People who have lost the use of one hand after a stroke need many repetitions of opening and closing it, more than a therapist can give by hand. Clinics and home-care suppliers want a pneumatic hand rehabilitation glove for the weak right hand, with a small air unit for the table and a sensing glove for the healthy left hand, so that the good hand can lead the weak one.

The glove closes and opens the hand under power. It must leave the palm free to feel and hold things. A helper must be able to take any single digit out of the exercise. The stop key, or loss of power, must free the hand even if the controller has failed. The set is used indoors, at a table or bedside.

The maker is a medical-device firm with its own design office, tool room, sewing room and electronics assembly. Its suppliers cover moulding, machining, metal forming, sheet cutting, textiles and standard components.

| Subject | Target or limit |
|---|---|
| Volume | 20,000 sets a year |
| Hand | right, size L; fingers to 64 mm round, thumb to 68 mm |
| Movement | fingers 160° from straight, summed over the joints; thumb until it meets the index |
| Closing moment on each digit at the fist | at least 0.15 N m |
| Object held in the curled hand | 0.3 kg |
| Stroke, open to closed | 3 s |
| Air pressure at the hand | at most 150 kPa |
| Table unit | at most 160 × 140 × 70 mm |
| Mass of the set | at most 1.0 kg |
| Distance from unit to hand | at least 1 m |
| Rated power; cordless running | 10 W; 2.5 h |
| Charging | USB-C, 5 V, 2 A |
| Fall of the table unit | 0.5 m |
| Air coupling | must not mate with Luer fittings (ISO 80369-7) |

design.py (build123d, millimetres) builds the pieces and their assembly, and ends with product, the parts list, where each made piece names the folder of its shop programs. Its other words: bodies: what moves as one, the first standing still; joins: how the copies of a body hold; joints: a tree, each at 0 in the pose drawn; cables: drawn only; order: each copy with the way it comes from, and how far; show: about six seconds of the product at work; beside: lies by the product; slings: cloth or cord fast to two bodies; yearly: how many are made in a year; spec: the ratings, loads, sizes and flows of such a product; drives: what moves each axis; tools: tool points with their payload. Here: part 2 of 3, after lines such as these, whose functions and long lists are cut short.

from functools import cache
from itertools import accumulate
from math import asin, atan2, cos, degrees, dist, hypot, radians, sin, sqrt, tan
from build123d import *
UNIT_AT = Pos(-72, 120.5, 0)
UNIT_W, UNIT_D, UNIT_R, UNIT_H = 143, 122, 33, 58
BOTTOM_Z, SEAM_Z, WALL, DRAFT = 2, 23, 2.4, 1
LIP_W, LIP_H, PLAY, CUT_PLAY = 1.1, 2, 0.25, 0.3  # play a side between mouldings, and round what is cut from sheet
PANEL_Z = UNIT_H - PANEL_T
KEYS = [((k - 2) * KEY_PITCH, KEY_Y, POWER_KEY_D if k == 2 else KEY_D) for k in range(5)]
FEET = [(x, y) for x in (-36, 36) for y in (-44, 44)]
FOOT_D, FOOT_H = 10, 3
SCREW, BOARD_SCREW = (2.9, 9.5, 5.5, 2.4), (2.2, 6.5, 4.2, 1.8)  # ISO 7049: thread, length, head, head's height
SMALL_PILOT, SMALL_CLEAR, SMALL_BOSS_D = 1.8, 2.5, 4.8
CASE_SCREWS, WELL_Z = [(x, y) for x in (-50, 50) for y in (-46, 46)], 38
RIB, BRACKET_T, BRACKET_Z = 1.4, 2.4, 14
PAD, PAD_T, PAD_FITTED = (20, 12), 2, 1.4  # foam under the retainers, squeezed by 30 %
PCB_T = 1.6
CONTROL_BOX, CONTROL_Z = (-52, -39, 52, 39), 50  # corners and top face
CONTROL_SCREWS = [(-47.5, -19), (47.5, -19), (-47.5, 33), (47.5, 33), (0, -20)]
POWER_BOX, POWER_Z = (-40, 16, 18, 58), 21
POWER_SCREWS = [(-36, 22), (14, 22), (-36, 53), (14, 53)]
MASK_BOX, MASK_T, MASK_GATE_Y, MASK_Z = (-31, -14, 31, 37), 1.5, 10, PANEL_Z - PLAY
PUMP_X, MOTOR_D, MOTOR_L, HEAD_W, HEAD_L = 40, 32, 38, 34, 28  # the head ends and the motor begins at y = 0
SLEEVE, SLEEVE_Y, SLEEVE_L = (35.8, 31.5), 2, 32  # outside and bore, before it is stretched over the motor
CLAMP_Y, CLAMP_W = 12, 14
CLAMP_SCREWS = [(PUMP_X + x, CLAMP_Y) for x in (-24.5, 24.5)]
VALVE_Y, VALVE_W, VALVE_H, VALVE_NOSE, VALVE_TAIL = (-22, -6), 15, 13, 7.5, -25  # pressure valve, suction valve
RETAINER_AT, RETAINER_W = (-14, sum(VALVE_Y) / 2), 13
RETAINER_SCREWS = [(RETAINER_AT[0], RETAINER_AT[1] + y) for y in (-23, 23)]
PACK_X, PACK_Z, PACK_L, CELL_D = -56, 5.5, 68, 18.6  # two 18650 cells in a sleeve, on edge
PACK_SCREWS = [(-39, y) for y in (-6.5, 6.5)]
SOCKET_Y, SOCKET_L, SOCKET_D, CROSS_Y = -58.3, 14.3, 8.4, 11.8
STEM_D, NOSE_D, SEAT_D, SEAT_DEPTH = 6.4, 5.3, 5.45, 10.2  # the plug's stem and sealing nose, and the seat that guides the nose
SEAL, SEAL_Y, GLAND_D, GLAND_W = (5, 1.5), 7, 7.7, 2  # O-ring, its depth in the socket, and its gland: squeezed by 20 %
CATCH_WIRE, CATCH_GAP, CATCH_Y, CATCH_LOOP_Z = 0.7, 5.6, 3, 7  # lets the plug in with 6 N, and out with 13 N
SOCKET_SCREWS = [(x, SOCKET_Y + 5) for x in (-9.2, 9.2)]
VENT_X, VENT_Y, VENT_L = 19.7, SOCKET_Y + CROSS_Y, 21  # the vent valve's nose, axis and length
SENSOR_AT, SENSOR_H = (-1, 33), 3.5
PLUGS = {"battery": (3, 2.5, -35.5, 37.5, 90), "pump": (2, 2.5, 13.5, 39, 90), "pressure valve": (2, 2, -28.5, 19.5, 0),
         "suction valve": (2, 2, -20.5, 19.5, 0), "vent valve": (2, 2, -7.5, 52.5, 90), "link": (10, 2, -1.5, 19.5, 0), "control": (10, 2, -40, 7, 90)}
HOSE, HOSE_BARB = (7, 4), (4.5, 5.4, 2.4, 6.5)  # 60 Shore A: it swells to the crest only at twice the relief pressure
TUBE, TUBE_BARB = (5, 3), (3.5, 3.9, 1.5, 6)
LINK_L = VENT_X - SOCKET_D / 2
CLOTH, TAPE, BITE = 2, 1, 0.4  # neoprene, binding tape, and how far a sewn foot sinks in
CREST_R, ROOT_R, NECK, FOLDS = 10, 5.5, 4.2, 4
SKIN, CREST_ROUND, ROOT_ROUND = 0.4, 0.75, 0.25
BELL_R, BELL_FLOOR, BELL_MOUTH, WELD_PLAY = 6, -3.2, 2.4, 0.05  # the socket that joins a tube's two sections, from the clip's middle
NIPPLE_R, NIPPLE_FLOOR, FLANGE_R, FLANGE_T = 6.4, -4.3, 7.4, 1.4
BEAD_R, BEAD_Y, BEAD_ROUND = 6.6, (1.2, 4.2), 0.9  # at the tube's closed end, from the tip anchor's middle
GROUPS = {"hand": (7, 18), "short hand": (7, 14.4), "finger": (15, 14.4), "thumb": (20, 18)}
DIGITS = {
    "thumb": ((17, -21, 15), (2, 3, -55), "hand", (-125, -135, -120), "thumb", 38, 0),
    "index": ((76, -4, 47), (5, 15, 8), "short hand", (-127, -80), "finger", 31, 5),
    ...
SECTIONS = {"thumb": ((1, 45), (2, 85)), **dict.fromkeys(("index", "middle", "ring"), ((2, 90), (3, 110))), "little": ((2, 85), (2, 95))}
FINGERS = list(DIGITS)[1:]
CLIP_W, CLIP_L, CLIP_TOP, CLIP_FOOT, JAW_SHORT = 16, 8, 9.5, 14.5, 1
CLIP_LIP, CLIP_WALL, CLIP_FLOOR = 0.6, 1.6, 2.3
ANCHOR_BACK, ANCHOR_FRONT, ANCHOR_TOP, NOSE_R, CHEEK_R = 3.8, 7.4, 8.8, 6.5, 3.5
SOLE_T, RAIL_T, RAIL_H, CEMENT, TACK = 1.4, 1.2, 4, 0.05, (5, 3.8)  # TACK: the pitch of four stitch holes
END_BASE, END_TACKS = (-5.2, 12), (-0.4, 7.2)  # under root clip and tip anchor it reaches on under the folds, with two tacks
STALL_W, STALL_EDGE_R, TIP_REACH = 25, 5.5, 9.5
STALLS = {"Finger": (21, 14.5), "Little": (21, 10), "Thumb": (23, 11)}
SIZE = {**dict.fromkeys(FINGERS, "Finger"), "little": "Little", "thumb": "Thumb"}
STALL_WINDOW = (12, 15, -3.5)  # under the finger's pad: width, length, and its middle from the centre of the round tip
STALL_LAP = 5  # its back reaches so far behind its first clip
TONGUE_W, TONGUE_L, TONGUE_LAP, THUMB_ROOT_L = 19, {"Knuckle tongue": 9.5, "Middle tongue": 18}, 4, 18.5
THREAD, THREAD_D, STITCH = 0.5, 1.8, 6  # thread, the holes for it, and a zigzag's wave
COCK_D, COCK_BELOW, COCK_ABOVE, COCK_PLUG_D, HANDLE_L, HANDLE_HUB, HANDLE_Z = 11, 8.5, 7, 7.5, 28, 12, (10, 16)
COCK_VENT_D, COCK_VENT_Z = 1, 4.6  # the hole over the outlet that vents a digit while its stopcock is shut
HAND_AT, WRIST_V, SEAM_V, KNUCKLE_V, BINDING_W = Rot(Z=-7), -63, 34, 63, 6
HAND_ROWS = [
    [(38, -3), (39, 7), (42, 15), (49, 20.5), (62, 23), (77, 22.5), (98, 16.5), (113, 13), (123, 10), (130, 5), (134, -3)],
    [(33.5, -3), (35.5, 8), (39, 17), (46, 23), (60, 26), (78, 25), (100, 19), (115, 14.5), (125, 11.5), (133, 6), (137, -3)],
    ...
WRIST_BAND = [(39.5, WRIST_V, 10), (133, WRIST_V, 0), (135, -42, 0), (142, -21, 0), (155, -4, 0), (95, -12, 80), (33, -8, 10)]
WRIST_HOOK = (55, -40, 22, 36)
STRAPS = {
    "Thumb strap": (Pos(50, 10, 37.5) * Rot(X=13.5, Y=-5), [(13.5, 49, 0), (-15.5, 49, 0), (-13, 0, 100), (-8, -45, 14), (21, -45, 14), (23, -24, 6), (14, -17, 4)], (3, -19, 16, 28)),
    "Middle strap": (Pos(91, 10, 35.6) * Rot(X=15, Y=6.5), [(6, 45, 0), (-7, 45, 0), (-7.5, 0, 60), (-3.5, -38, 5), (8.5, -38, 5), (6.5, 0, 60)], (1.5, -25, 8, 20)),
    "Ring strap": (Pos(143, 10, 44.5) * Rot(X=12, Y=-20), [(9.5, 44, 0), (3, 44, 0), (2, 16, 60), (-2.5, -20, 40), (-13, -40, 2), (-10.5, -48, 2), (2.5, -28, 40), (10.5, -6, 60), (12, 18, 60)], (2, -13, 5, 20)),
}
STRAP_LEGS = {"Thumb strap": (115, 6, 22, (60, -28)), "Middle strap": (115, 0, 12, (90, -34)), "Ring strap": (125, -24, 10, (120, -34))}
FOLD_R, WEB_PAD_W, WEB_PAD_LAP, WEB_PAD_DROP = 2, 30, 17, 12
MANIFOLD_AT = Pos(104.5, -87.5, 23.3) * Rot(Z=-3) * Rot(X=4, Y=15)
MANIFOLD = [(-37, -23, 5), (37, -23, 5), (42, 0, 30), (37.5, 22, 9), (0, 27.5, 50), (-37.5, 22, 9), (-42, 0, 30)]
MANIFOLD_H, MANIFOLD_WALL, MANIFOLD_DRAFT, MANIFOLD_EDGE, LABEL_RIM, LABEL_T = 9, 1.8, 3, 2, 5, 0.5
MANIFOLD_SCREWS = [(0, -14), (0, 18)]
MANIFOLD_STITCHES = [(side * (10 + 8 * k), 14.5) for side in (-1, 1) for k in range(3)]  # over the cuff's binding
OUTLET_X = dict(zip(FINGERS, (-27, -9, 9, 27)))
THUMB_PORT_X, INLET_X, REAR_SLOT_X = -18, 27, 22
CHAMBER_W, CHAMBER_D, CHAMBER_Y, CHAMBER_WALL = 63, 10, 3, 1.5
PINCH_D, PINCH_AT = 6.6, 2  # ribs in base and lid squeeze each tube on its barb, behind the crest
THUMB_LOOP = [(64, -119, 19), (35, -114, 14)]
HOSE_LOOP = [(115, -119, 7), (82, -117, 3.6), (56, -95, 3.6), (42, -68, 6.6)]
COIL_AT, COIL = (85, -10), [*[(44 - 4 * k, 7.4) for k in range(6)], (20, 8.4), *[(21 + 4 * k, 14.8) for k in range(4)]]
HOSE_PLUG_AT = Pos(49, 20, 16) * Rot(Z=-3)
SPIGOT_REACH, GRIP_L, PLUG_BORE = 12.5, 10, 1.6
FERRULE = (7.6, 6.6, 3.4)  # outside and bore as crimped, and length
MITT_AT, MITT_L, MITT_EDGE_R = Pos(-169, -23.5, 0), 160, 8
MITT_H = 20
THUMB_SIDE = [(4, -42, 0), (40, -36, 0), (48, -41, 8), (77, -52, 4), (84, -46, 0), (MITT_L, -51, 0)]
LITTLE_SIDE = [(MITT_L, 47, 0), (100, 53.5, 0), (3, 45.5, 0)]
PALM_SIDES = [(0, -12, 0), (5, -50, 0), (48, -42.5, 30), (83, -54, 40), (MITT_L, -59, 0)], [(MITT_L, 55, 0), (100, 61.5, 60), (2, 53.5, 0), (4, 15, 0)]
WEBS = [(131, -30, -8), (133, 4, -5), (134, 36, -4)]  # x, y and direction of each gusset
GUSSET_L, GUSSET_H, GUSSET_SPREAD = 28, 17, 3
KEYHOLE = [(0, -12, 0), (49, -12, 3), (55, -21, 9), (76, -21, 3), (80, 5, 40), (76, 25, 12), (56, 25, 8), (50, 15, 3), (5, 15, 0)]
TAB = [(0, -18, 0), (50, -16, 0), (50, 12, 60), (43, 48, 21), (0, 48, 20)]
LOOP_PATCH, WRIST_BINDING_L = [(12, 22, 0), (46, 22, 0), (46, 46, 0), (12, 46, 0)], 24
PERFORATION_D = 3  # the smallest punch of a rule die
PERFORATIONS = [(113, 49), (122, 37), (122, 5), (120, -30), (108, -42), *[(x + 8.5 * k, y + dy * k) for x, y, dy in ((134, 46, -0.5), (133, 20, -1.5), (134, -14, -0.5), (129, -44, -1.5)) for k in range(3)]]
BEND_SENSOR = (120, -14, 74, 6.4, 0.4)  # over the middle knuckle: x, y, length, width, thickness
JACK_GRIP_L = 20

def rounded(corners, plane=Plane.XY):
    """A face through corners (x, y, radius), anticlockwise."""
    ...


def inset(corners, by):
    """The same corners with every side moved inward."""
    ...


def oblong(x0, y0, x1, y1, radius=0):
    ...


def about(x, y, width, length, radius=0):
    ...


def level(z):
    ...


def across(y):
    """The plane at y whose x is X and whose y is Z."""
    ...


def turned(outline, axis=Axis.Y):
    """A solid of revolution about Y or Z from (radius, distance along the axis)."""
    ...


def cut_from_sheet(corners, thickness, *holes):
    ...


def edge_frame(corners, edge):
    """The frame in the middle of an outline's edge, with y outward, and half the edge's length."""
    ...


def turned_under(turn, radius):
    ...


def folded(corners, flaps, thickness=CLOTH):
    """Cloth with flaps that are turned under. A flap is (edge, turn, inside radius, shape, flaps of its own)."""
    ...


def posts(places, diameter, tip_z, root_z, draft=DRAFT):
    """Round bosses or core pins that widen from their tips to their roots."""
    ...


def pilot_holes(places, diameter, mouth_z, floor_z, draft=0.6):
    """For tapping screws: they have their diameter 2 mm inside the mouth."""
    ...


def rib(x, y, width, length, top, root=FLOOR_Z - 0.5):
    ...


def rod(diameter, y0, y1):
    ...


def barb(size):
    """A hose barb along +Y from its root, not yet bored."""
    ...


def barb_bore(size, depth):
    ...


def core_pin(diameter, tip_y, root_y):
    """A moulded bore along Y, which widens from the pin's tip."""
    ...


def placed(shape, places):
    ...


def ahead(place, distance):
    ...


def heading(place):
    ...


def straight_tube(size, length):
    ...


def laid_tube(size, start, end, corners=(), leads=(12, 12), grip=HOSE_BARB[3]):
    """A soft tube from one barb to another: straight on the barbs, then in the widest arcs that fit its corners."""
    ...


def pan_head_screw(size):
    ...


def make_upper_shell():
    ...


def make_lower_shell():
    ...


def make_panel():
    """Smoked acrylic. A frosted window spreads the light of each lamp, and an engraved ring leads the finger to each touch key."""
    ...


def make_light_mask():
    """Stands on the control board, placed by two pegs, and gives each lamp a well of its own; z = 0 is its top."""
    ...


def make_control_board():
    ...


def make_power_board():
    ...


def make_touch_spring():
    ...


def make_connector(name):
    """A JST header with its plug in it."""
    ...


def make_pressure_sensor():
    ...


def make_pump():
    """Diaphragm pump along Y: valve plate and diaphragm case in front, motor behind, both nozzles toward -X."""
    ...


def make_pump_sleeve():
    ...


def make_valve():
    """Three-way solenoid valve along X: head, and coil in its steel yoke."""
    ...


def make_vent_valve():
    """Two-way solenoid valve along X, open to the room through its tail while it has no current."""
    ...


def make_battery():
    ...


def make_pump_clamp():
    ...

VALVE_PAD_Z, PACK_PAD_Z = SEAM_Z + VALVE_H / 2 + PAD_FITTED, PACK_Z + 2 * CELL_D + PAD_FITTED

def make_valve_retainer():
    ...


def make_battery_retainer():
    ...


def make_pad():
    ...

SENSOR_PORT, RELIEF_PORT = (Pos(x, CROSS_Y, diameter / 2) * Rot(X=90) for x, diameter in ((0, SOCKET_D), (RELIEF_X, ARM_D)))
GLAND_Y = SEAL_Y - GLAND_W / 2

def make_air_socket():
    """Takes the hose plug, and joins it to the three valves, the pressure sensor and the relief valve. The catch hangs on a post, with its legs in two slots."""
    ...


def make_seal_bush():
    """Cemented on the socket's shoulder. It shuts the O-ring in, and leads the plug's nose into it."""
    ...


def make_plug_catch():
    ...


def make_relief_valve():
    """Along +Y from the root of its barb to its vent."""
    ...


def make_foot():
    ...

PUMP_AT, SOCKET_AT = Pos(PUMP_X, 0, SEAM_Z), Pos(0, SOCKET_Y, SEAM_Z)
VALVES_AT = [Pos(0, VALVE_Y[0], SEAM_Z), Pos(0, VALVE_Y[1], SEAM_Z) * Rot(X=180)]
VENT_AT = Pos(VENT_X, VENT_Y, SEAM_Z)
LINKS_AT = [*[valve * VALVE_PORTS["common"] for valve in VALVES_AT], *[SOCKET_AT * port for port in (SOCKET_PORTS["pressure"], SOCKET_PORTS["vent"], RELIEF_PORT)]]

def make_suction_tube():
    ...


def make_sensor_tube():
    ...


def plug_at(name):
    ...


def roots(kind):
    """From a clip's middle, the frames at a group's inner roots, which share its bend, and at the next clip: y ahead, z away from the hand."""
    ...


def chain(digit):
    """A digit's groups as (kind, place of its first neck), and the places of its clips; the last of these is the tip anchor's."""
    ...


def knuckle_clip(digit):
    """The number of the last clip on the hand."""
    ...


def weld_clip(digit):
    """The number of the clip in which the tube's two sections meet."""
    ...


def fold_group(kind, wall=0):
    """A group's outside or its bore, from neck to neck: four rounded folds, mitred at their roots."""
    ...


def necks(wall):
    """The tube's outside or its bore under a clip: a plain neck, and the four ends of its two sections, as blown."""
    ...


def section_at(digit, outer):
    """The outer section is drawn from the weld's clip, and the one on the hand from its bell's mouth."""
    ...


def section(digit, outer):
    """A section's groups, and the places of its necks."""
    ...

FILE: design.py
def tube_lengths(digit, outer, wall=0):
    """The solids that make up a section's outside or its bore."""
    groups, places = section(digit, outer)
    shapes, (first, last) = necks(wall), ("spigot", "tip") if outer else ("inlet", "bell")
    return [place * fold_group(kind, wall) for kind, place in groups] + [place * shapes[name] for place, name in zip(places, [first, *["plain"] * (len(groups) - 1), last])]


def make_section(digit, outer, y0, y1):
    """As blown, and trimmed between two parallel knives."""
    with BuildPart() as bellows:
        add(tube_lengths(digit, outer))
        with BuildPart(mode=Mode.SUBTRACT):
            add(tube_lengths(digit, outer, SKIN))
        extrude(rounded(about(0, 0, 20 * CREST_R, 20 * CREST_R), across(y0)), y1 - y0, dir=(0, 1, 0), mode=Mode.INTERSECT)
    return bellows.part


def make_hand_bellows(digit):
    """From the nipple over the hand and the knuckle to its bell, which the blow pin sizes. The inlet's longest side stands on the nipple's floor."""
    inlet = section(digit, outer=False)[1][0]
    return make_section(digit, False, ahead(inlet, NIPPLE_FLOOR).Y + ROOT_R * sqrt(1 - heading(inlet).Y ** 2), 0)


def make_finger_bellows(digit):
    """Over the outer joints, from its spigot to its closed end, whose bead lies in the tip anchor's pocket."""
    return make_section(digit, True, BELL_FLOOR, 20 * CREST_R)


NIPPLE_PORT = Pos(0, -CLIP_L / 2 - 0.1 - FLANGE_T) * Rot(Z=180)
NIPPLE_MOUTH = CLIP_L / 2 - 0.2
FLANGE_Y = NIPPLE_MOUTH - FLANGE_T


def nipple_cores():
    """The socket that the tube is welded into, as far as its floor, and the barb's bore."""
    socket = turned([(0, NIPPLE_FLOOR), (ROOT_R, NIPPLE_FLOOR), (ROOT_R + WELD_PLAY, NIPPLE_MOUTH - 0.5), (ROOT_R + 0.4, NIPPLE_MOUTH), (0, NIPPLE_MOUTH)])
    return {"+Y": socket, "-Y": core_pin(HOSE_BARB[2], NIPPLE_FLOOR, ahead(NIPPLE_PORT, HOSE_BARB[3]).Y)}


def make_nipple():
    """Takes the hose to a digit's tube. Its two flanges bear on the root clip, under pressure and under suction."""
    rear, front = NIPPLE_PORT.position.Y, NIPPLE_MOUTH
    with BuildPart() as nipple:
        add(turned([(0, rear), (FLANGE_R, rear + 0.15), (FLANGE_R, rear + FLANGE_T - 0.05), (NIPPLE_R, rear + FLANGE_T),
                    (NIPPLE_R, FLANGE_Y), (FLANGE_R, FLANGE_Y + 0.05), (FLANGE_R, front - 0.05), (NIPPLE_R, front), (0, front)]))
        add(NIPPLE_PORT * barb(HOSE_BARB))
        add(list(nipple_cores().values()), mode=Mode.SUBTRACT)
    return nipple.part


LEG_Z = SOLE_T - CLIP_FOOT


def arch(top, radius=ROOT_R):
    """A clip's outline. Round a bell or a nipple it is wider than its base, and keeps its wall."""
    foot, half = CLIP_W / 2, CLIP_W / 2 + radius - ROOT_R
    side = [(foot, LEG_Z, 0), *[(half, -radius / 2, foot)] * (half > foot), (half, top, foot - 1)]
    return [*side, *[(-x, z, corner) for x, z, corner in reversed(side)]]


def clip_seat(radius, y=0):
    """A neck's seat, with the throat and mouth through which its soft wall is squeezed in from the side. The upper jaw is the shorter."""
    seat, throat, jaw = radius + 0.05, radius - CLIP_LIP, JAW_SHORT - radius
    lip = -sqrt(seat ** 2 - throat ** 2) - 0.4
    with BuildSketch(across(y)) as room:
        Circle(seat)
        Polygon((0, throat), (lip, throat), (jaw, seat), (jaw, CLIP_FOOT), (-CLIP_W, CLIP_FOOT), (-CLIP_W, -seat), (lip - 2.5, -seat), (lip, -throat), (0, -throat), align=None)
    return room.sketch


def flange_pocket(flange, y0, y1):
    """Open to the same side as the seat, and there to the top as well."""
    radius, lean = flange + 0.15, (CLIP_W + flange) * tan(radians(0.6))
    outline = [(-CLIP_W, -radius - 0.2, 0), (radius, -radius, radius - 0.2), (radius, radius, radius - 0.2), (-3.5, radius + 0.1, 0), (-5, CLIP_TOP, 0), (-CLIP_W, CLIP_TOP + 0.2, 0)]
    with BuildPart() as pocket:
        extrude(rounded(outline, across(y0 - lean)), y1 - y0 + 2 * lean, dir=(0, 1, 0))
        extrude(rounded([(-CLIP_W, y0 - lean, 0), (radius, y0, 0), (radius, y1, 0), (-CLIP_W, y1 + lean, 0)]), CLIP_FOOT, both=True, mode=Mode.INTERSECT)
    return pocket.part


def between_legs(radius, y0, y1):
    """The room for the base's rails and stitches, which widens from y0."""
    window = oblong(CLIP_WALL - CLIP_W / 2, -CLIP_FOOT, CLIP_W / 2 - CLIP_WALL, -radius - CLIP_FLOOR, 0.4)
    with BuildPart() as room:
        loft([rounded(inset(window, -abs(y - y0) * tan(radians(0.6))), across(y)) for y in (y0, y1)], ruled=True)
    return room.part


def make_clip(radius):
    with BuildPart() as clip:
        extrude(rounded(arch(CLIP_TOP, radius), Plane.XZ) - clip_seat(radius), CLIP_L / 2, both=True, taper=0.6)
        add([between_legs(radius, 0, side * CLIP_L / 2) for side in (-1, 1)], mode=Mode.SUBTRACT)
    return clip.part


def make_root_clip():
    with BuildPart() as clip:
        add(make_clip(NIPPLE_R))
        add(flange_pocket(FLANGE_R, FLANGE_Y - 0.1, CLIP_L / 2), mode=Mode.SUBTRACT)
    return clip.part


BEAD_POCKET = (BEAD_R, BEAD_Y[0] - 0.1, BEAD_Y[1] + 0.1)
UNDER_ANCHOR = Pos(0, ANCHOR_FRONT + END_BASE[0]) * Rot(Z=180)


def anchor_cores():
    """The seat, and the room between the legs."""
    with BuildPart() as seat:
        extrude(clip_seat(ROOT_R, BEAD_POCKET[1]), BEAD_POCKET[1] + ANCHOR_BACK, dir=(0, -1, 0), taper=-0.6)
    return [seat.part, between_legs(BEAD_R, ahead(UNDER_ANCHOR, -CLIP_L / 2).Y + CEMENT, -ANCHOR_BACK)]


def make_tip_anchor():
    """Takes the tube's thrust to the stall's tip. Its nose and cheeks are round, so that thumb and index slip past each other."""
    half = CLIP_W / 2 + 0.05
    with BuildPart() as anchor:
        extrude(rounded(arch(ANCHOR_TOP), across(-ANCHOR_BACK)), ANCHOR_BACK + ANCHOR_FRONT + 1, dir=(0, 1, 0), taper=0.6)
        nose = [(-ANCHOR_BACK, -CLIP_FOOT, 0), (ANCHOR_FRONT, -CLIP_FOOT, 0), (ANCHOR_FRONT, ANCHOR_TOP + 0.3, NOSE_R), (-ANCHOR_BACK, ANCHOR_TOP + 0.3, 0)]
        extrude(rounded(nose, Plane.YZ), CLIP_W, both=True, mode=Mode.INTERSECT)
        cheeks = [(-half, -ANCHOR_BACK, 0), (half, -ANCHOR_BACK, 0), (half, ANCHOR_FRONT + 0.1, CHEEK_R), (-half, ANCHOR_FRONT + 0.1, CHEEK_R)]
        extrude(rounded(cheeks), 2 * CLIP_FOOT, both=True, mode=Mode.INTERSECT)
        add([*anchor_cores(), flange_pocket(*BEAD_POCKET)], mode=Mode.SUBTRACT)
    return anchor.part


def sewn_base(ends, tacks, rear_corner):
    """A sole with four stitch holes to a tack, and the two rails that a clip's legs are cemented to. Past the clip the rails fall away under the folds."""
    half, rail_x = CLIP_W / 2, CLIP_W / 2 - CLIP_WALL - CEMENT - RAIL_T / 2
    with BuildPart() as base:
        extrude(rounded([(-half, ends[0], rear_corner), (half, ends[0], rear_corner), (half, ends[1], 0.6), (-half, ends[1], 0.6)], level(LEG_Z)), SOLE_T, dir=(0, 0, -1), taper=DRAFT)
        with BuildSketch(level(LEG_Z)):
            with Locations(*[(side * rail_x, (ends[1] - CLIP_L / 2) / 2) for side in (-1, 1)]):
                Rectangle(RAIL_T, ends[1] + CLIP_L / 2)
        extrude(amount=RAIL_H, taper=0.6)
        chamfer(base.edges().group_by(Axis.Z)[-1].filter_by(lambda edge: abs(edge.center().X) > rail_x + RAIL_T / 4), 0.3)
        if ends[1] > CLIP_L / 2:
            extrude(rounded([(CLIP_L / 2, LEG_Z + RAIL_H, 0), (ends[1], LEG_Z + 0.8, 0), (ends[1], LEG_Z + RAIL_H, 0)], Plane.YZ), half, both=True, mode=Mode.SUBTRACT)
        add(posts([(x, y) for tack in tacks for x, y, _ in about(0, tack, *TACK)], THREAD_D, -CLIP_FOOT, LEG_Z), mode=Mode.SUBTRACT)
    return base.part


def make_clip_base():
    return sewn_base((-CLIP_L / 2, CLIP_L / 2), [0], 0.6)


def make_end_base():
    """Its length keeps the thrust from tipping a root clip or a tip anchor."""
    return sewn_base(END_BASE, END_TACKS, CHEEK_R)


SOLE = Pos(0, 0, BITE - CLIP_FOOT)


def stall_arc(digit):
    """Radius of the stall's back, its depth, and the angle from its middle to its first clip (the thumb's root) and to the centre of its round tip."""
    kind, count = DIGITS[digit][4], sum(count for count, _ in SECTIONS[digit])
    bend = GROUPS[kind][0]
    radius = (roots(kind)[-1] * SOLE).position.sub(SOLE.position).length / 2 / sin(radians(bend / 2))
    more = TIP_REACH - STALL_W / 2 + (THUMB_ROOT_L - STALL_LAP) * (digit == "thumb")
    return radius, STALLS[SIZE[digit]][0], ((count - 1) * bend + degrees(more / radius)) / 2


def stall_at(digit):
    """The centre of its curve, with z through its middle."""
    radius, _, half = stall_arc(digit)
    return chain(digit)[1][-1] * SOLE * Pos(Z=-radius) * Rot(X=half + degrees((STALL_W / 2 - TIP_REACH) / radius))


@cache
def stall_body(digit, shrink=0):
    """The solid in a stall's outer face, or its last: a flat back, a round belly and a round tip, and longer than the stall at its mouth."""
    (radius, depth, half), r = stall_arc(digit), STALL_W / 2
    outline = [(0, radius - depth + shrink, 0), (r - shrink, radius - depth + shrink, r - shrink - 0.5), (r - shrink, radius - shrink, STALL_EDGE_R - shrink), (0, radius - shrink, 0)]
    side = Rot(X=-half) * rounded(outline, Plane.XZ)
    with BuildPart() as body:
        revolve(side, Axis.X, 2 * half + 30)
        revolve(side, Axis.Z.located(Rot(X=-half)), 90)
        mirror(about=Plane.YZ)
    return body.part


def stall_cuts(digit):
    """The height of the side seams, and the angle from the stall's middle to its mouth."""
    radius, _, half = stall_arc(digit)
    return radius - STALLS[SIZE[digit]][1], half + degrees(STALL_LAP / radius)


def stall_panel(digit, keep):
    """Its sides run up to the root; under the finger its mouth is cut back, level with the tip."""
    (seam, mouth), (radius, depth, half), r = stall_cuts(digit), stall_arc(digit), STALL_W / 2
    with BuildPart() as panel:
        add(stall_body(digit))
        add(stall_body(digit, CLOTH), mode=Mode.SUBTRACT)
        split(bisect_by=across(-radius * sin(radians(mouth))), keep=Keep.BOTTOM)
        split(bisect_by=level((radius - depth + r) * cos(radians(half)) - r - BITE))
        split(bisect_by=level(seam), keep=keep)
    return panel.part


def make_stall_back(digit):
    """Carries the clips' bases. Nothing ties them together but its stretch, so that it lengthens over the joints as the finger's skin does."""
    return stall_panel(digit, Keep.TOP)


def make_stall_palm(digit):
    """Overlocked to the back in one seam, up one side, round the tip and down the other. It is cut to stretch round the finger, which it grips, and not along it."""
    (width, length, y), (radius, depth, half) = STALL_WINDOW, stall_arc(digit)
    with BuildPart() as palm:
        add(stall_panel(digit, Keep.BOTTOM))
        add(Rot(X=-half) * Pos(0, y, radius - depth - 4) * cut_from_sheet(about(0, 0, width, length, 5), 11), mode=Mode.SUBTRACT)  # leaves the pad free to feel
    return palm.part


def tongue_outline(name):
    return oblong(-TONGUE_W / 2, -TONGUE_L[name], TONGUE_W / 2, TONGUE_LAP)


def make_tongue(name):
    """Joins a finger's stall to the glove's back and stretches over the knuckle; it leaves the webs free for the straps."""
    return cut_from_sheet(tongue_outline(name), CLOTH)


def tongue_at(digit):
    return chain(digit)[1][knuckle_clip(digit) + 1] * SOLE * Rot(X=GROUPS["finger"][0] / 2) * Pos(Z=-2 * CLOTH + BITE)


# ================================================================ powered glove: cloth of the hand
@cache
def hand_body(grow):
    """The solid under the cloth's outer face, grown or shrunk square to it, a little longer than the cloth."""
    step = (KNUCKLE_V - WRIST_V) / (len(HAND_ROWS) - 1)
    centre = HAND_ROWS[len(HAND_ROWS) // 2]
    spacing = [0, *accumulate(dist(a, b) for a, b in zip(centre, centre[1:]))]
    curves = [Edge.make_spline([Vector(u, WRIST_V + k * step, z) for u, z in row], parameters=spacing) for k, row in enumerate(HAND_ROWS)]
    wires = []
    for k, (curve, row) in enumerate(zip(curves, HAND_ROWS)):
        before, after = max(k - 1, 0), min(k + 1, len(HAND_ROWS) - 1)
        points = []
        for i, (u, z) in enumerate(row):
            point = Vector(u, WRIST_V + k * step, z)
            way = curve.tangent_at(point)
            out = Vector(-way.Z, 0, way.X)
            climb = Vector(HAND_ROWS[after][i][0] - HAND_ROWS[before][i][0], 0, HAND_ROWS[after][i][1] - HAND_ROWS[before][i][1]).dot(out) / (step * (after - before))
            moved = point + (out if z > 0 else Vector(1 / out.X, 0, 0)) * grow * hypot(1, climb)
            points.append(moved + (0, {0: -1, len(HAND_ROWS) - 1: 1}.get(k, 0), 0))
        wires.append(Wire([Edge.make_spline(points, parameters=spacing), Edge.make_line(points[-1], points[0])]))
    return Solid.make_loft(wires)


def hand_cloth(v0, v1, outer=0, thickness=CLOTH):
    window = Pos(100, (v0 + v1) / 2, 40) * Box(220, v1 - v0, 80, mode=Mode.PRIVATE)
    with BuildPart() as cloth:
        add(hand_body(outer) & window)
        add(hand_body(outer - thickness), mode=Mode.SUBTRACT)
    return cloth.part


def make_cuff():
    return hand_cloth(WRIST_V, SEAM_V)


def make_glove_back():
    return hand_cloth(SEAM_V, KNUCKLE_V)


def make_cuff_binding():
    # The tape lies on the outside only
    return hand_cloth(WRIST_V, WRIST_V + BINDING_W, TAPE, TAPE)


def wrist_band_outline():
    sides = inset(WRIST_BAND, CLOTH - BITE)
    return [(x, max(y, WRIST_V) if old[1] > WRIST_V else WRIST_V, r) for (x, y, r), old in zip(sides, WRIST_BAND)]


def make_wrist_band():
    return cut_from_sheet(wrist_band_outline(), CLOTH)


def make_wrist_band_hook():
    return cut_from_sheet(about(*WRIST_HOOK, 2), TAPE)


def strap_flaps(name):
    """The leg that goes down through the web, and on it the one that lies along the palm and laps on the wrist band."""
    (place, outline, _), (turn, drift, width, (end_x, end_y)) = STRAPS[name], STRAP_LEGS[name]
    frame, half = edge_frame(outline, 0)
    riser = place * frame * turned_under(turn, FOLD_R)
    plane = Plane(riser)
    level_z = 2 * CLOTH - BITE / 2 + FOLD_R * (1 + plane.z_dir.Z)
    foot = [(x, (level_z - plane.origin.Z - x * plane.x_dir.Z) / plane.y_dir.Z, 0) for x in (drift + width / 2, drift - width / 2)]
    second_turn = plane.z_dir.get_angle(Vector(0, 0, -1))
    palm = Plane(riser * edge_frame(foot, 0)[0] * turned_under(second_turn, FOLD_R))
    end = [palm.to_local_coords(Vector(end_x + side * width / 2, end_y, 0)) for side in (1, -1)]
    return [(0, turn, FOLD_R, foot, [(2, second_turn, FOLD_R, [(corner.X, corner.Y, 0) for corner in end], [])])]


def make_strap(name):
    return folded(STRAPS[name][1], strap_flaps(name))


def hook_outline(name):
    return about(0, 0, *STRAPS[name][2][2:], 2)


def make_hook_patch(name):
    return cut_from_sheet(hook_outline(name), TAPE)


WEB_PAD = oblong(-WEB_PAD_W / 2, -WEB_PAD_LAP, WEB_PAD_W / 2, 0), [(2, STRAP_LEGS["Thumb strap"][0], FOLD_R + CLOTH, WEB_PAD_DROP, [])]
WEB_PAD_AT = STRAPS["Thumb strap"][0] * edge_frame(STRAPS["Thumb strap"][1], 0)[0] * Pos(Z=CLOTH)


def make_web_pad():
    """Thickens the strap where it comes through the web of the thumb."""
    return folded(*WEB_PAD)


# ================================================================ powered glove: stopcocks, manifold and hose
COCK_PORTS = {"out": Pos(0, COCK_D / 2), "in": Pos(0, -COCK_D / 2) * Rot(Z=180)}


def cock_at(digit):
    distance, roll = DIGITS[digit][5:]
    return chain(digit)[1][0] * Pos(0, -distance) * Rot(Y=roll)


def make_stopcock_body():
    r, seat = COCK_D / 2, COCK_PLUG_D / 2
    with BuildPart() as body:
        add(turned([(seat, -COCK_BELOW), (r + 0.7, -COCK_BELOW), (r + 0.7, 1.5 - COCK_BELOW), (r, 1.5 - COCK_BELOW), (r, COCK_ABOVE - 1.5),
                    (r + 0.5, COCK_ABOVE - 1.5), (r + 0.5, COCK_ABOVE), (seat, COCK_ABOVE)], Axis.Z))
        add([port * barb(HOSE_BARB) for port in COCK_PORTS.values()])
        add([port * barb_bore(HOSE_BARB, r) for port in COCK_PORTS.values()], mode=Mode.SUBTRACT)
        add(Pos(0, 0, COCK_VENT_Z) * rod(COCK_VENT_D, 0, COCK_D), mode=Mode.SUBTRACT)
    return body.part


def make_stopcock_plug():
    """Open while its handle lies along the tube. Turned across it, either way, one of its two grooves joins the outlet to the vent hole."""
    stem, (under, top) = COCK_PLUG_D / 2 - 0.01, HANDLE_Z
    with BuildPart() as plug:
        with BuildSketch(level(under + 1)):
            with BuildLine():
                FilletPolyline((3, 0), (2.2, HANDLE_L / 2), (-2.2, HANDLE_L / 2), (-3, 0), (-2.2, -HANDLE_L / 2), (2.2, -HANDLE_L / 2), radius=1.9, close=True)
            make_face()
            Circle(HANDLE_HUB / 2)
            fillet(vertices().filter_by(lambda v: abs(hypot(v.X, v.Y) - HANDLE_HUB / 2) < 0.01 and abs(v.Y) > 1), 2.5)
        extrude(amount=top - under - 1)
        fillet(plug.edges().group_by(Axis.Z)[-1], 0.8)
        add(turned([(HANDLE_HUB / 2 + 1, under), (HANDLE_L / 2 + 1, under), (HANDLE_L / 2 + 1, top - 1.6)], Axis.Z), mode=Mode.SUBTRACT)
        add(turned([(0, -COCK_BELOW - 0.9), (stem + 0.5, -COCK_BELOW - 0.9), (stem + 0.8, -COCK_BELOW - 0.05), (stem, -COCK_BELOW - 0.05), (stem, COCK_ABOVE + 0.05),
                    (5, COCK_ABOVE + 0.05), (5, under + 1), (0, under + 1)], Axis.Z))
        add(posts([(0, 0)], 5.4, under - 2, top, 6), mode=Mode.SUBTRACT)
        add(rod(HOSE_BARB[2], -COCK_D, COCK_D), mode=Mode.SUBTRACT)
        with Locations(*[(side * stem, 0, COCK_VENT_Z / 2) for side in (-1, 1)]):
            Box(2, COCK_VENT_D, COCK_VENT_Z + 1, mode=Mode.SUBTRACT)
    return plug.part


def pushed_on(tube, *ports):
    """A hose whose ends swell over the crests of their barbs."""
    (outside, bore), (_, crest, _, length) = HOSE, HOSE_BARB
    swollen, sunk = sqrt(outside ** 2 - bore ** 2 + crest ** 2) / 2, outside / 2 - 0.2
    with BuildPart() as hose:
        add(tube)
        add(placed(turned([(sunk, PINCH_AT), (swollen, length - 2.8), (swollen, length - 1.8), (sunk, length)]), ports))
    return hose.part


def make_root_tube(digit):
    length = DIGITS[digit][5] - COCK_D / 2 + NIPPLE_PORT.position.Y
    return pushed_on(straight_tube(HOSE, length), Pos(), Pos(0, length) * Rot(Z=180))


def manifold_half(side, rim=0):
    """The lid's solid (side 1) or the base's (-1); with rim, the room in it."""
    height, edge = MANIFOLD_H - rim, MANIFOLD_EDGE - 0.6 * rim
    lean = (height - edge) * tan(radians(MANIFOLD_DRAFT))
    with BuildPart() as half:
        loft([rounded(inset(MANIFOLD, rim + by), level(side * z)) for by, z in ((0, 0), (lean, height - edge), (lean + edge, height))], ruled=True)
    return half.part


def manifold_slots(reach=12):
    """Ways for the tubes through the seam."""
    height = HOSE[0] + 1.6
    with BuildPart() as slots:
        for x, y, width, way in [*[(x, 19, 11.5, 1) for x in OUTLET_X.values()], (-REAR_SLOT_X - 2, -19, 18, -1), (REAR_SLOT_X, -19, 18, -1)]:
            extrude(rounded([(x - width / 2, 0, 0), (x - width / 2 + 0.6, -height / 2, 2.5), (x + width / 2 - 0.6, -height / 2, 2.5), (x + width / 2, 0, 0),
                             (x + width / 2 - 0.6, height / 2, 2.5), (x - width / 2 + 0.6, height / 2, 2.5)], across(y)), reach, dir=(0, way, 0))
    return slots.part


MANIFOLD_FLOOR = MANIFOLD_H - MANIFOLD_WALL
MANIFOLD_SEAT = 1.5


def pinch_ribs(side):
    """The lid's (side 1) or the base's (-1) halves of the clamps round the tubes."""
    with BuildPart() as ribs:
        for port in CHAMBER_PORTS.values():
            x, y, _ = ahead(port, PINCH_AT)
            add(rib(x, y, HOSE[0] + 4, 1.1, side * 0.05, side * (MANIFOLD_FLOOR + 0.5)))
            add(port * rod(PINCH_D, 0, 2 * PINCH_AT), mode=Mode.SUBTRACT)
    return ribs.part


def make_manifold_lid():
    """The label hides its two screw wells, whose rims locate on the base's bosses."""
    with BuildPart() as lid:
        add(manifold_half(1))
        add(manifold_half(1, MANIFOLD_WALL), mode=Mode.SUBTRACT)
        add(pinch_ribs(1))
        extrude(rounded(inset(MANIFOLD, LABEL_RIM - CUT_PLAY), level(MANIFOLD_H - LABEL_T)), LABEL_T, mode=Mode.SUBTRACT)
        add(posts(MANIFOLD_SCREWS, 7.4, -1.2, MANIFOLD_FLOOR + 0.5))
        add(posts(MANIFOLD_SCREWS, SMALL_BOSS_D + 0.3, 0, -1.2, 6) + posts(MANIFOLD_SCREWS, 4.8, MANIFOLD_SEAT, MANIFOLD_H)
            + posts(MANIFOLD_SCREWS, SMALL_CLEAR, MANIFOLD_SEAT, 0, 0), mode=Mode.SUBTRACT)
        add(manifold_slots(), mode=Mode.SUBTRACT)
    return lid.part


def make_manifold_base():
    fence = inset(about(0, CHAMBER_Y, CHAMBER_W, CHAMBER_D, 2.5), -0.15)
    with BuildPart() as base:
        add(manifold_half(-1))
        add(manifold_half(-1, MANIFOLD_WALL), mode=Mode.SUBTRACT)
        extrude(rounded(inset(fence, -1.2), level(-MANIFOLD_FLOOR)), 2.5)
        extrude(rounded(fence, level(-MANIFOLD_FLOOR)), 2.5, mode=Mode.SUBTRACT)
        add(pinch_ribs(-1))
        add(posts(MANIFOLD_SCREWS, SMALL_BOSS_D, 0, -MANIFOLD_FLOOR - 0.5))
        add(pilot_holes(MANIFOLD_SCREWS, SMALL_PILOT, 0, -MANIFOLD_FLOOR) + posts(MANIFOLD_STITCHES, THREAD_D, -MANIFOLD_H, -MANIFOLD_FLOOR), mode=Mode.SUBTRACT)
        add(manifold_slots(), mode=Mode.SUBTRACT)
    return base.part


def make_label():
    return cut_from_sheet(inset(MANIFOLD, LABEL_RIM), LABEL_T)


CHAMBER_TOP = MANIFOLD_FLOOR - CHAMBER_WALL - 0.4  # leaves the weld room under the lid
CHAMBER_PORTS = {**{digit: Pos(x, CHAMBER_Y + CHAMBER_D / 2) for digit, x in OUTLET_X.items()},
                 **{name: Pos(x, CHAMBER_Y - CHAMBER_D / 2) * Rot(Z=180) for name, x in (("thumb", THUMB_PORT_X), ("inlet", INLET_X))}}


def chamber_room():
    with BuildPart() as room:
        extrude(rounded(inset(about(0, CHAMBER_Y, CHAMBER_W, CHAMBER_D, 2.5), CHAMBER_WALL), level(CHAMBER_TOP)), CHAMBER_TOP + MANIFOLD_FLOOR - CHAMBER_WALL, dir=(0, 0, -1), taper=1)
    return room.part


def make_distributor():
    """One chamber with an inlet and five outlets."""
    outline = rounded(about(0, CHAMBER_Y, CHAMBER_W, CHAMBER_D, 2.5))
    with BuildPart() as chamber:
        extrude(outline, CHAMBER_TOP, taper=1)
        extrude(outline, MANIFOLD_FLOOR, dir=(0, 0, -1), taper=1)
        add([port * barb(HOSE_BARB) for port in CHAMBER_PORTS.values()])
        add(chamber_room(), mode=Mode.SUBTRACT)
        add([port * barb_bore(HOSE_BARB, CHAMBER_WALL + 1) for port in CHAMBER_PORTS.values()], mode=Mode.SUBTRACT)
    return chamber.part


def make_distributor_cap():
    outline = about(0, CHAMBER_Y, CHAMBER_W, CHAMBER_D, 2.5)
    with BuildPart() as cap:
        extrude(rounded(inset(outline, 0.1)), CHAMBER_WALL, taper=1)
        extrude(rounded(inset(outline, CHAMBER_WALL + 0.08)), 0.8, dir=(0, 0, -1), taper=8)
    return cap.part


def make_branch_tube(digit):
    way = (THUMB_LOOP, (16, 23)) if digit == "thumb" else ((), (10.5, 10.5))
    ports = MANIFOLD_AT * CHAMBER_PORTS[digit], cock_at(digit) * COCK_PORTS["in"]
    return pushed_on(laid_tube(HOSE, *ports, *way), *ports)


HOSE_PLUG_PORT = Pos(0, -GRIP_L) * Rot(Z=180)

def make_hose():
    coil = []
    for k in range(3 * len(COIL) - 2):
        (r0, z0), (r1, z1), share, angle = COIL[k // 3], COIL[min(k // 3 + 1, len(COIL) - 1)], k % 3 / 3, radians(180 - 60 * k)
        radius = (r0 + (r1 - r0) * share) / cos(radians(30))
        coil.append((COIL_AT[0] + radius * cos(angle), COIL_AT[1] + radius * sin(angle), z0 + (z1 - z0) * share))
    return laid_tube(HOSE, MANIFOLD_AT * CHAMBER_PORTS["inlet"], HOSE_PLUG_AT * HOSE_PLUG_PORT, HOSE_LOOP + coil[:-1], (18, 16))


MOUTH_Y = UNIT_D / 2 + SOCKET_Y  # from the plug's grip, which stops on the unit's wall, to the socket


PLUG_MIDDLE = (SPIGOT_REACH - GRIP_L - HOSE_BARB[3]) / 2
PLUG_LAND = MOUTH_Y + CATCH_Y + 1


def plug_cores():
    return {"+Y": core_pin(PLUG_BORE, PLUG_MIDDLE, SPIGOT_REACH), "-Y": core_pin(PLUG_BORE, PLUG_MIDDLE, -GRIP_L - HOSE_BARB[3])}


def make_hose_plug():
    """Its stem reaches through the unit's wall, and the socket's catch drops into its groove. The plain nose passes between the catch's legs untouched."""
    ribs = [(radius, -GRIP_L + 4.2 * k + y) for k in range(3) for radius, y in ((3.7, 0), (5, 0.1), (5, 1.5), (3.7, 1.6))]
    stem, groove, nose, catch = STEM_D / 2, CATCH_GAP / 2, NOSE_D / 2, MOUTH_Y + CATCH_Y
    with BuildPart() as plug:
        add(turned([(0, -GRIP_L), *ribs, (stem, 0), (stem, catch - 1.2), (groove, catch - 0.5), (groove, catch + 0.4), (stem, catch + 0.65), (stem, PLUG_LAND),
                    (nose, PLUG_LAND + 1.1), (nose, SPIGOT_REACH - 1), (nose - 0.3, SPIGOT_REACH), (0, SPIGOT_REACH)]))
        add(HOSE_PLUG_PORT * barb(HOSE_BARB))
        add(list(plug_cores().values()), mode=Mode.SUBTRACT)
    return plug.part


def make_plug_seal():
    with BuildPart() as ring:
        Torus(sum(SEAL) / 2, SEAL[1] / 2)
    return ring.part


def make_ferrule():
    return straight_tube(FERRULE[:2], FERRULE[2])


# ================================================================ sensing glove
def finger_slits(radius):
    """The corners of the three slits, with that radius at each web."""
    corners = []
    for x, y, direction in WEBS:
        lower, upper = (radians(direction + side * GUSSET_SPREAD) for side in (-1, 1))
        for angle, side in ((lower, -1), (upper, 1)):
            x0, y0 = x - side * radius * sin(angle), y + side * radius * cos(angle)
            reach = radius * tan(radians(45 - GUSSET_SPREAD / 2))
            edge = [(MITT_L, y0 + (MITT_L - x0) * tan(angle), 0), (x0 - reach * cos(angle), y0 - reach * sin(angle), radius - 0.1)]
            corners += edge if side < 0 else edge[::-1]
    return corners


def sensing_back_pattern():
    """Its outline, and its four walls."""
    outline = [*THUMB_SIDE, *finger_slits(FOLD_R + CLOTH - BITE / 2), *LITTLE_SIDE, *KEYHOLE[::-1]]
    edges = [outline.index(corner) for corner in (THUMB_SIDE[0], THUMB_SIDE[-2], *LITTLE_SIDE[:2])]
    return outline, [(edge, 90, MITT_EDGE_R - CLOTH, MITT_H - MITT_EDGE_R - CLOTH, []) for edge in edges]


def make_sensing_back():
    with BuildPart() as back:
        add(folded(*sensing_back_pattern()))
        add(posts(PERFORATIONS, PERFORATION_D, 0, CLOTH, 0), mode=Mode.SUBTRACT)
    return back.part


def palm_outline():
    return [*PALM_SIDES[0], *finger_slits(FOLD_R - BITE), *PALM_SIDES[1]]


def make_sensing_palm():
    return cut_from_sheet(palm_outline(), CLOTH)


GUSSET = oblong(0, -GUSSET_L, GUSSET_H, 0), [(2, 180 - 2 * GUSSET_SPREAD, FOLD_R, GUSSET_L, [])]
GUSSETS_AT = [MITT_AT * Pos(x, y, CLOTH) * Rot(Z=direction - GUSSET_SPREAD + 90) * Rot(Y=-90) * Pos(Z=FOLD_R) for x, y, direction in WEBS]


def make_gusset():
    """Stands in a slit between back and palm, and gives two fingers their sides."""
    return folded(*GUSSET)


WRIST_BINDING = oblong(-BINDING_W / 2, -WRIST_BINDING_L, BINDING_W / 2, 0), [(2, 90, MITT_EDGE_R, MITT_H - MITT_EDGE_R - CLOTH, [])]
WRIST_BINDINGS_AT = [MITT_AT * Pos(Z=MITT_H) * frame * Pos(side * (half - BINDING_W / 2), 0)
                     for side, (frame, half) in ((1, edge_frame(THUMB_SIDE, 0)), (-1, edge_frame(LITTLE_SIDE, 1)))]


def make_wrist_binding():
    return folded(*WRIST_BINDING, TAPE)


def opening_binding_outline(width=BINDING_W):
    outer = inset(KEYHOLE, -width)
    return [(KEYHOLE[0][0], outer[0][1], 0), *outer[1:-1], (KEYHOLE[-1][0], outer[-1][1], 0), *KEYHOLE[::-1]]


def make_opening_binding():
    return cut_from_sheet(opening_binding_outline(), TAPE)


def tab_binding_outline():
    """Along the tab's three free sides."""
    inner = inset(TAB, BINDING_W)
    return [*TAB[1:], TAB[0], (inner[0][0], TAB[0][1], 0), *inner[:1:-1], (inner[1][0], TAB[1][1], 0)]


def make_wrist_tab():
    """Sewn down along its straight end, on the thumb's side of the opening; it hooks on the loop patch across it."""
    return cut_from_sheet(TAB, CLOTH)


def make_tab_binding():
    return cut_from_sheet(tab_binding_outline(), TAPE)


def make_loop_patch():
    return cut_from_sheet(LOOP_PATCH, TAPE)


def pocket_outline():
    return about(*BEND_SENSOR[:2], BEND_SENSOR[2] + 4, BEND_SENSOR[3] + 6, 2)


def make_sensor_pocket():
    return cut_from_sheet(pocket_outline(), TAPE)


def make_bend_sensor():
    return cut_from_sheet(about(*BEND_SENSOR[:4], 1), BEND_SENSOR[4])


def make_jack_plug():
    """3.5 mm, two poles, along +Y."""
    return turned([(0, -JACK_GRIP_L), (1.8, -JACK_GRIP_L), (2.4, -13), (3.2, -12), (3.2, 0), (1.75, 0), (1.75, 10), (1.25, 10.8), (1.55, 12.2), (0.8, 14), (0, 14)])


JACK_PLUG_AT = MITT_AT * Pos(103, 36, CLOTH + 3.2 - BITE) * Rot(Z=-90)  # its lead is tucked into the glove

# ================================================================ which copy is where
TUBE_COPIES, CLIP_COPIES, BASE_COPIES, STALL_COPIES, PLACES = {}, {}, {}, {}, {}


def copy_of(piece, place):
    PLACES.setdefault(piece, []).append(place)
    return f"{piece}-{len(PLACES[piece])}"


for digit in DIGITS:
    clips, joint, size = chain(digit)[1], weld_clip(digit), SIZE[digit]
    TUBE_COPIES[digit] = [copy_of("Nipple", clips[0]), copy_of(f"{digit.title()} hand bellows", section_at(digit, outer=False)), copy_of(f"{size} bellows", section_at(digit, outer=True))]
    CLIP_COPIES[digit] = [copy_of({0: "Root clip", joint: "Joint clip", len(clips) - 1: "Finger tip anchor"}.get(k, "Clip"), place) for k, place in enumerate(clips)]
    BASE_COPIES[digit] = [copy_of("End base", clips[0]), *[copy_of("Clip base", place) for place in clips[1:-1]], copy_of("End base", clips[-1] * UNDER_ANCHOR)]
    STALL_COPIES[digit] = [copy_of(f"{size} stall", stall_at(digit)), copy_of(f"{size} stall palm", stall_at(digit))]
    if digit in FINGERS:
        STALL_COPIES[digit].append(copy_of("Middle tongue" if digit == "middle" else "Knuckle tongue", tongue_at(digit)))

SCREWS_AT = [*[Pos(x, y, BRACKET_Z + BRACKET_T) for x, y in PACK_SCREWS + CLAMP_SCREWS + RETAINER_SCREWS],
             *[Pos(x, y, SEAM_Z + BRACKET_T / 2) for x, y in SOCKET_SCREWS], *[Pos(x, y, WELL_Z - BRACKET_T) * Rot(X=180) for x, y in CASE_SCREWS]]
PADS_AT = [*[Pos(x, y, z - PAD_T) * Rot(Z=90) for x, y, z in ((*RETAINER_AT, VALVE_PAD_Z), (PACK_X, 0, PACK_PAD_Z))], VENT_AT * Pos(VENT_L / 2, 0, VALVE_H / 2)]
SMALL_SCREWS_AT = [*[UNIT_AT * Pos(x, y, POWER_Z) for x, y in POWER_SCREWS], *[UNIT_AT * Pos(x, y, CONTROL_Z - PCB_T) * Rot(X=180) for x, y in CONTROL_SCREWS],
                   *[MANIFOLD_AT * Pos(x, y, MANIFOLD_SEAT) for x, y in MANIFOLD_SCREWS]]


def hook_at(name):
    place, _, (x, y, _, _) = STRAPS[name]
    return place * Pos(x, y, -TAPE)


if __name__ == "__main__":
    assembly = Compound(children=[
        UNIT_AT * make_lower_shell(),  # Lower shell-1
        UNIT_AT * make_upper_shell(),  # Upper shell-1
        UNIT_AT * Pos(0, 0, PANEL_Z) * make_panel(),  # Panel-1
        UNIT_AT * Pos(0, 0, MASK_Z) * make_light_mask(),  # Light mask-1
        UNIT_AT * Pos(0, 0, CONTROL_Z - PCB_T) * make_control_board(),  # Control board-1
        UNIT_AT * Pos(0, 0, POWER_Z - PCB_T) * make_power_board(),  # Power board-1
        *placed(make_touch_spring(), [UNIT_AT * Pos(x, y, CONTROL_Z) for x, y, _ in KEYS]),  # Touch spring
        UNIT_AT * plug_at("battery") * make_connector("battery"),  # Battery connector-1
        UNIT_AT * plug_at("pump") * make_connector("pump"),  # Pump connector-1
        *placed(make_connector("suction valve"), [UNIT_AT * plug_at(name) for name in ("pressure valve", "suction valve", "vent valve")]),  # Valve connector
        *placed(make_connector("link"), [UNIT_AT * plug_at(name) for name in ("link", "control")]),  # Link connector
        UNIT_AT * Pos(*SENSOR_AT, POWER_Z) * make_pressure_sensor(),  # Pressure sensor-1
        UNIT_AT * PUMP_AT * make_pump(),  # Pump-1
        UNIT_AT * PUMP_AT * Pos(0, SLEEVE_Y) * make_pump_sleeve(),  # Pump sleeve-1
        UNIT_AT * Pos(PUMP_X, CLAMP_Y, BRACKET_Z) * make_pump_clamp(),  # Pump clamp-1
        *placed(make_valve(), [UNIT_AT * place for place in VALVES_AT]),  # Solenoid valve
        UNIT_AT * VENT_AT * make_vent_valve(),  # Vent valve-1
        UNIT_AT * Pos(*RETAINER_AT, BRACKET_Z) * Rot(Z=90) * make_valve_retainer(),  # Valve retainer-1
        UNIT_AT * Pos(PACK_X, 0, PACK_Z) * make_battery(),  # Battery-1
        UNIT_AT * Pos(PACK_X, 0, BRACKET_Z) * make_battery_retainer(),  # Battery retainer-1
        *placed(make_pad(), [UNIT_AT * place for place in PADS_AT]),  # Pad
        UNIT_AT * SOCKET_AT * make_air_socket(),  # Air socket-1
        UNIT_AT * SOCKET_AT * Pos(0, CATCH_Y) * make_plug_catch(),  # Plug catch-1
        UNIT_AT * SOCKET_AT * Pos(0, SEAL_Y) * Rot(X=90) * make_plug_seal(),  # Plug seal-1
        UNIT_AT * SOCKET_AT * Pos(0, GLAND_Y) * make_seal_bush(),  # Seal bush-1
        UNIT_AT * SOCKET_AT * RELIEF_PORT * Pos(0, LINK_L) * make_relief_valve(),  # Relief valve-1
        *placed(straight_tube(TUBE, LINK_L), [UNIT_AT * place for place in LINKS_AT]),  # Link tube
        UNIT_AT * make_suction_tube(),  # Suction tube-1
        UNIT_AT * make_sensor_tube(),  # Sensor tube-1
        *placed(pan_head_screw(SCREW), [UNIT_AT * place for place in SCREWS_AT]),  # Screw
        *placed(pan_head_screw(BOARD_SCREW), SMALL_SCREWS_AT),  # Small screw
        *placed(make_foot(), [UNIT_AT * Pos(x, y, FOOT_H) for x, y in FEET]),  # Foot
        HAND_AT * make_cuff(),  # Cuff-1
        HAND_AT * make_glove_back(),  # Glove back-1
        HAND_AT * make_cuff_binding(),  # Cuff binding-1
        HAND_AT * make_wrist_band(),  # Wrist band-1
        HAND_AT * Pos(0, 0, CLOTH) * make_wrist_band_hook(),  # Wrist band hook-1
        STRAPS["Thumb strap"][0] * make_strap("Thumb strap"),  # Thumb strap-1
        STRAPS["Middle strap"][0] * make_strap("Middle strap"),  # Middle strap-1
        STRAPS["Ring strap"][0] * make_strap("Ring strap"),  # Ring strap-1
        hook_at("Thumb strap") * make_hook_patch("Thumb strap"),  # Thumb strap hook-1
        hook_at("Middle strap") * make_hook_patch("Middle strap"),  # Middle strap hook-1
        hook_at("Ring strap") * make_hook_patch("Ring strap"),  # Ring strap hook-1
        WEB_PAD_AT * make_web_pad(),  # Web pad-1
        *placed(make_tongue("Knuckle tongue"), PLACES["Knuckle tongue"]),  # Knuckle tongue
        *placed(make_tongue("Middle tongue"), PLACES["Middle tongue"]),  # Middle tongue
        *placed(make_stall_back("middle"), PLACES["Finger stall"]),  # Finger stall
        *placed(make_stall_palm("middle"), PLACES["Finger stall palm"]),  # Finger stall palm
        *placed(make_stall_back("little"), PLACES["Little stall"]),  # Little stall
        *placed(make_stall_palm("little"), PLACES["Little stall palm"]),  # Little stall palm
        *placed(make_stall_back("thumb"), PLACES["Thumb stall"]),  # Thumb stall
        *placed(make_stall_palm("thumb"), PLACES["Thumb stall palm"]),  # Thumb stall palm
        *placed(make_hand_bellows("thumb"), PLACES["Thumb hand bellows"]),  # Thumb hand bellows
        *placed(make_hand_bellows("index"), PLACES["Index hand bellows"]),  # Index hand bellows
        *placed(make_hand_bellows("middle"), PLACES["Middle hand bellows"]),  # Middle hand bellows
        *placed(make_hand_bellows("ring"), PLACES["Ring hand bellows"]),  # Ring hand bellows
        *placed(make_hand_bellows("little"), PLACES["Little hand bellows"]),  # Little hand bellows
        *placed(make_finger_bellows("middle"), PLACES["Finger bellows"]),  # Finger bellows
        *placed(make_finger_bellows("little"), PLACES["Little bellows"]),  # Little bellows
        *placed(make_finger_bellows("thumb"), PLACES["Thumb bellows"]),  # Thumb bellows
        *placed(make_nipple(), PLACES["Nipple"]),  # Nipple
        *placed(make_clip_base(), PLACES["Clip base"]),  # Clip base
        *placed(make_end_base(), PLACES["End base"]),  # End base
        *placed(make_root_clip(), PLACES["Root clip"]),  # Root clip
        *placed(make_clip(ROOT_R), PLACES["Clip"]),  # Clip
        *placed(make_clip(BELL_R), PLACES["Joint clip"]),  # Joint clip
        *placed(make_tip_anchor(), PLACES["Finger tip anchor"]),  # Finger tip anchor
        *placed(make_root_tube("middle"), [cock_at(digit) * COCK_PORTS["out"] for digit in ("thumb", "middle")]),  # Long root tube
        cock_at("index") * COCK_PORTS["out"] * make_root_tube("index"),  # Index root tube-1
        *placed(make_root_tube("ring"), [cock_at(digit) * COCK_PORTS["out"] for digit in ("ring", "little")]),  # Short root tube
        *placed(make_stopcock_body(), [cock_at(digit) for digit in DIGITS]),  # Stopcock body
        *placed(make_stopcock_plug(), [cock_at(digit) for digit in DIGITS]),  # Stopcock plug
        make_branch_tube("thumb"),  # Thumb tube-1
        make_branch_tube("index"),  # Index tube-1
        make_branch_tube("middle"),  # Middle tube-1
        make_branch_tube("ring"),  # Ring tube-1
        make_branch_tube("little"),  # Little tube-1
        MANIFOLD_AT * make_manifold_base(),  # Manifold base-1
        MANIFOLD_AT * make_manifold_lid(),  # Manifold lid-1
        MANIFOLD_AT * Pos(0, 0, MANIFOLD_H - LABEL_T) * make_label(),  # Label-1
        MANIFOLD_AT * make_distributor(),  # Distributor-1
        MANIFOLD_AT * Pos(0, 0, CHAMBER_TOP) * make_distributor_cap(),  # Distributor cap-1
        make_hose(),  # Hose-1
        HOSE_PLUG_AT * make_hose_plug(),  # Hose plug-1
        HOSE_PLUG_AT * HOSE_PLUG_PORT * Pos(0, 0.3) * make_ferrule(),  # Ferrule-1
        MITT_AT * make_sensing_palm(),  # Sensing palm-1
        MITT_AT * Pos(0, 0, MITT_H - CLOTH) * make_sensing_back(),  # Sensing back-1
        *placed(make_gusset(), GUSSETS_AT),  # Gusset
        *placed(make_wrist_binding(), WRIST_BINDINGS_AT),  # Wrist binding
        MITT_AT * Pos(0, 0, MITT_H) * make_opening_binding(),  # Opening binding-1
        MITT_AT * Pos(0, 0, MITT_H) * make_loop_patch(),  # Loop patch-1
        MITT_AT * Pos(0, 0, MITT_H + TAPE) * make_wrist_tab(),  # Wrist tab-1
        MITT_AT * Pos(0, 0, MITT_H + TAPE + CLOTH) * make_tab_binding(),  # Tab binding-1
        MITT_AT * Pos(0, 0, MITT_H - CLOTH - TAPE) * make_sensor_pocket(),  # Sensor pocket-1
        MITT_AT * Pos(0, 0, MITT_H - CLOTH - BEND_SENSOR[4] / 2) * make_bend_sensor(),  # Bend sensor-1
        JACK_PLUG_AT * make_jack_plug(),  # Jack plug-1
    ])


# ================================================================ the product
BLUE, BLACK, WHITE = "#2233a8 plastic", "#17171b plastic", "white plastic"
BLUE_CLOTH, BLACK_CLOTH, BLACK_RUBBER = "#1340a8 fabric", "#121216 fabric", "#1b1b20 rubber"
BLUE_THREAD, BLACK_THREAD = "#4a78d0 fabric", "#303038 fabric"
UP, DOWN = [0, 0, 1], [0, 0, -1]
CLOSING_KPA, PEAK_KPA, STROKE_SECONDS = 110, 130, 3  # the relief valve sets the peak; the hand is opened with -60 kPa
STRETCH_N = 10  # at the fist each fold has opened by 1.9 mm, which takes 7 N, and the cloth on the finger's back has stretched, which takes 3 N
LIFT = 60


def made(material, finish, *names, **more):
    return {name: {"folder": name.lower().replace(" ", "_"), "material": material, "finish": finish, **more} for name in names}


def bought(what, material, finish, grams=None, **more):
    return {"bought": what, "material": material, "finish": finish, **({"grams": grams} if grams else {}), **more}


def copies(piece, first, last):
    return [f"{piece}-{k}" for k in range(first, last + 1)]


def way(place, x, y, z):
    return [round(v, 4) for v in (place * Pos(x, y, z)).position - place.position]


def spot(place, x=0, y=0, z=0):
    return [round(v, 3) for v in (place * Pos(x, y, z)).position]


def put(names, direction=UP, travel=40):
    return {"put": [names] if isinstance(names, str) else names, "from": direction, "travel": travel}


def torque(kpa):
    """N m about a finger's axis at the fist: the pressure on the folds' mean circle, less what folds and cloth take, at the tube's height over that axis."""
    thrust = kpa / 1000 * 3.14 * ((CREST_R + ROOT_R - SKIN) / 2) ** 2
    return round((thrust - STRETCH_N) * (CLIP_FOOT - BITE + STALLS["Finger"][0] / 2) / 1000, 2)


HAND_CLOTH = ["Cuff-1", "Glove back-1", "Cuff binding-1", "Wrist band-1", "Wrist band hook-1", "Web pad-1", *[f"{name}{part}-1" for name in STRAPS for part in ("", " hook")]]
MANIFOLD_PARTS = ["Manifold base-1", "Manifold lid-1", "Label-1", "Distributor-1", "Distributor cap-1", *copies("Small screw", 10, 11), "Hose-1", "Hose plug-1", "Ferrule-1"]
SENSING_CLOTH = ["Sensing palm", "Sensing back", "Gusset", "Wrist binding", "Opening binding", "Loop patch", "Wrist tab", "Tab binding", "Sensor pocket"]
SENSING_GLOVE = [*[f"{name}-1" for name in (*SENSING_CLOTH, "Bend sensor", "Jack plug")], *copies("Gusset", 2, 3), "Wrist binding-2"]
ROOT_TUBES = dict(zip(DIGITS, ["Long root tube-1", "Index root tube-1", "Long root tube-2", *copies("Short root tube", 1, 2)]))
CONNECTORS = dict(zip(PLUGS, ["Battery connector-1", "Pump connector-1", *copies("Valve connector", 1, 3), *copies("Link connector", 1, 2)]))

bodies = {"pump unit": [], "glove": HAND_CLOTH + MANIFOLD_PARTS}
joints = [{"name": "pick up", "type": "slide", "on": "pump unit", "moves": "glove", "at": spot(HAND_AT, 90), "axis": UP, "range": [0, LIFT], "loose": True}]
joins, slings, drives, tools, flows, base_steps, stall_steps, digit_steps, bends_of = [], [], [], [], [], [], [], [], {}
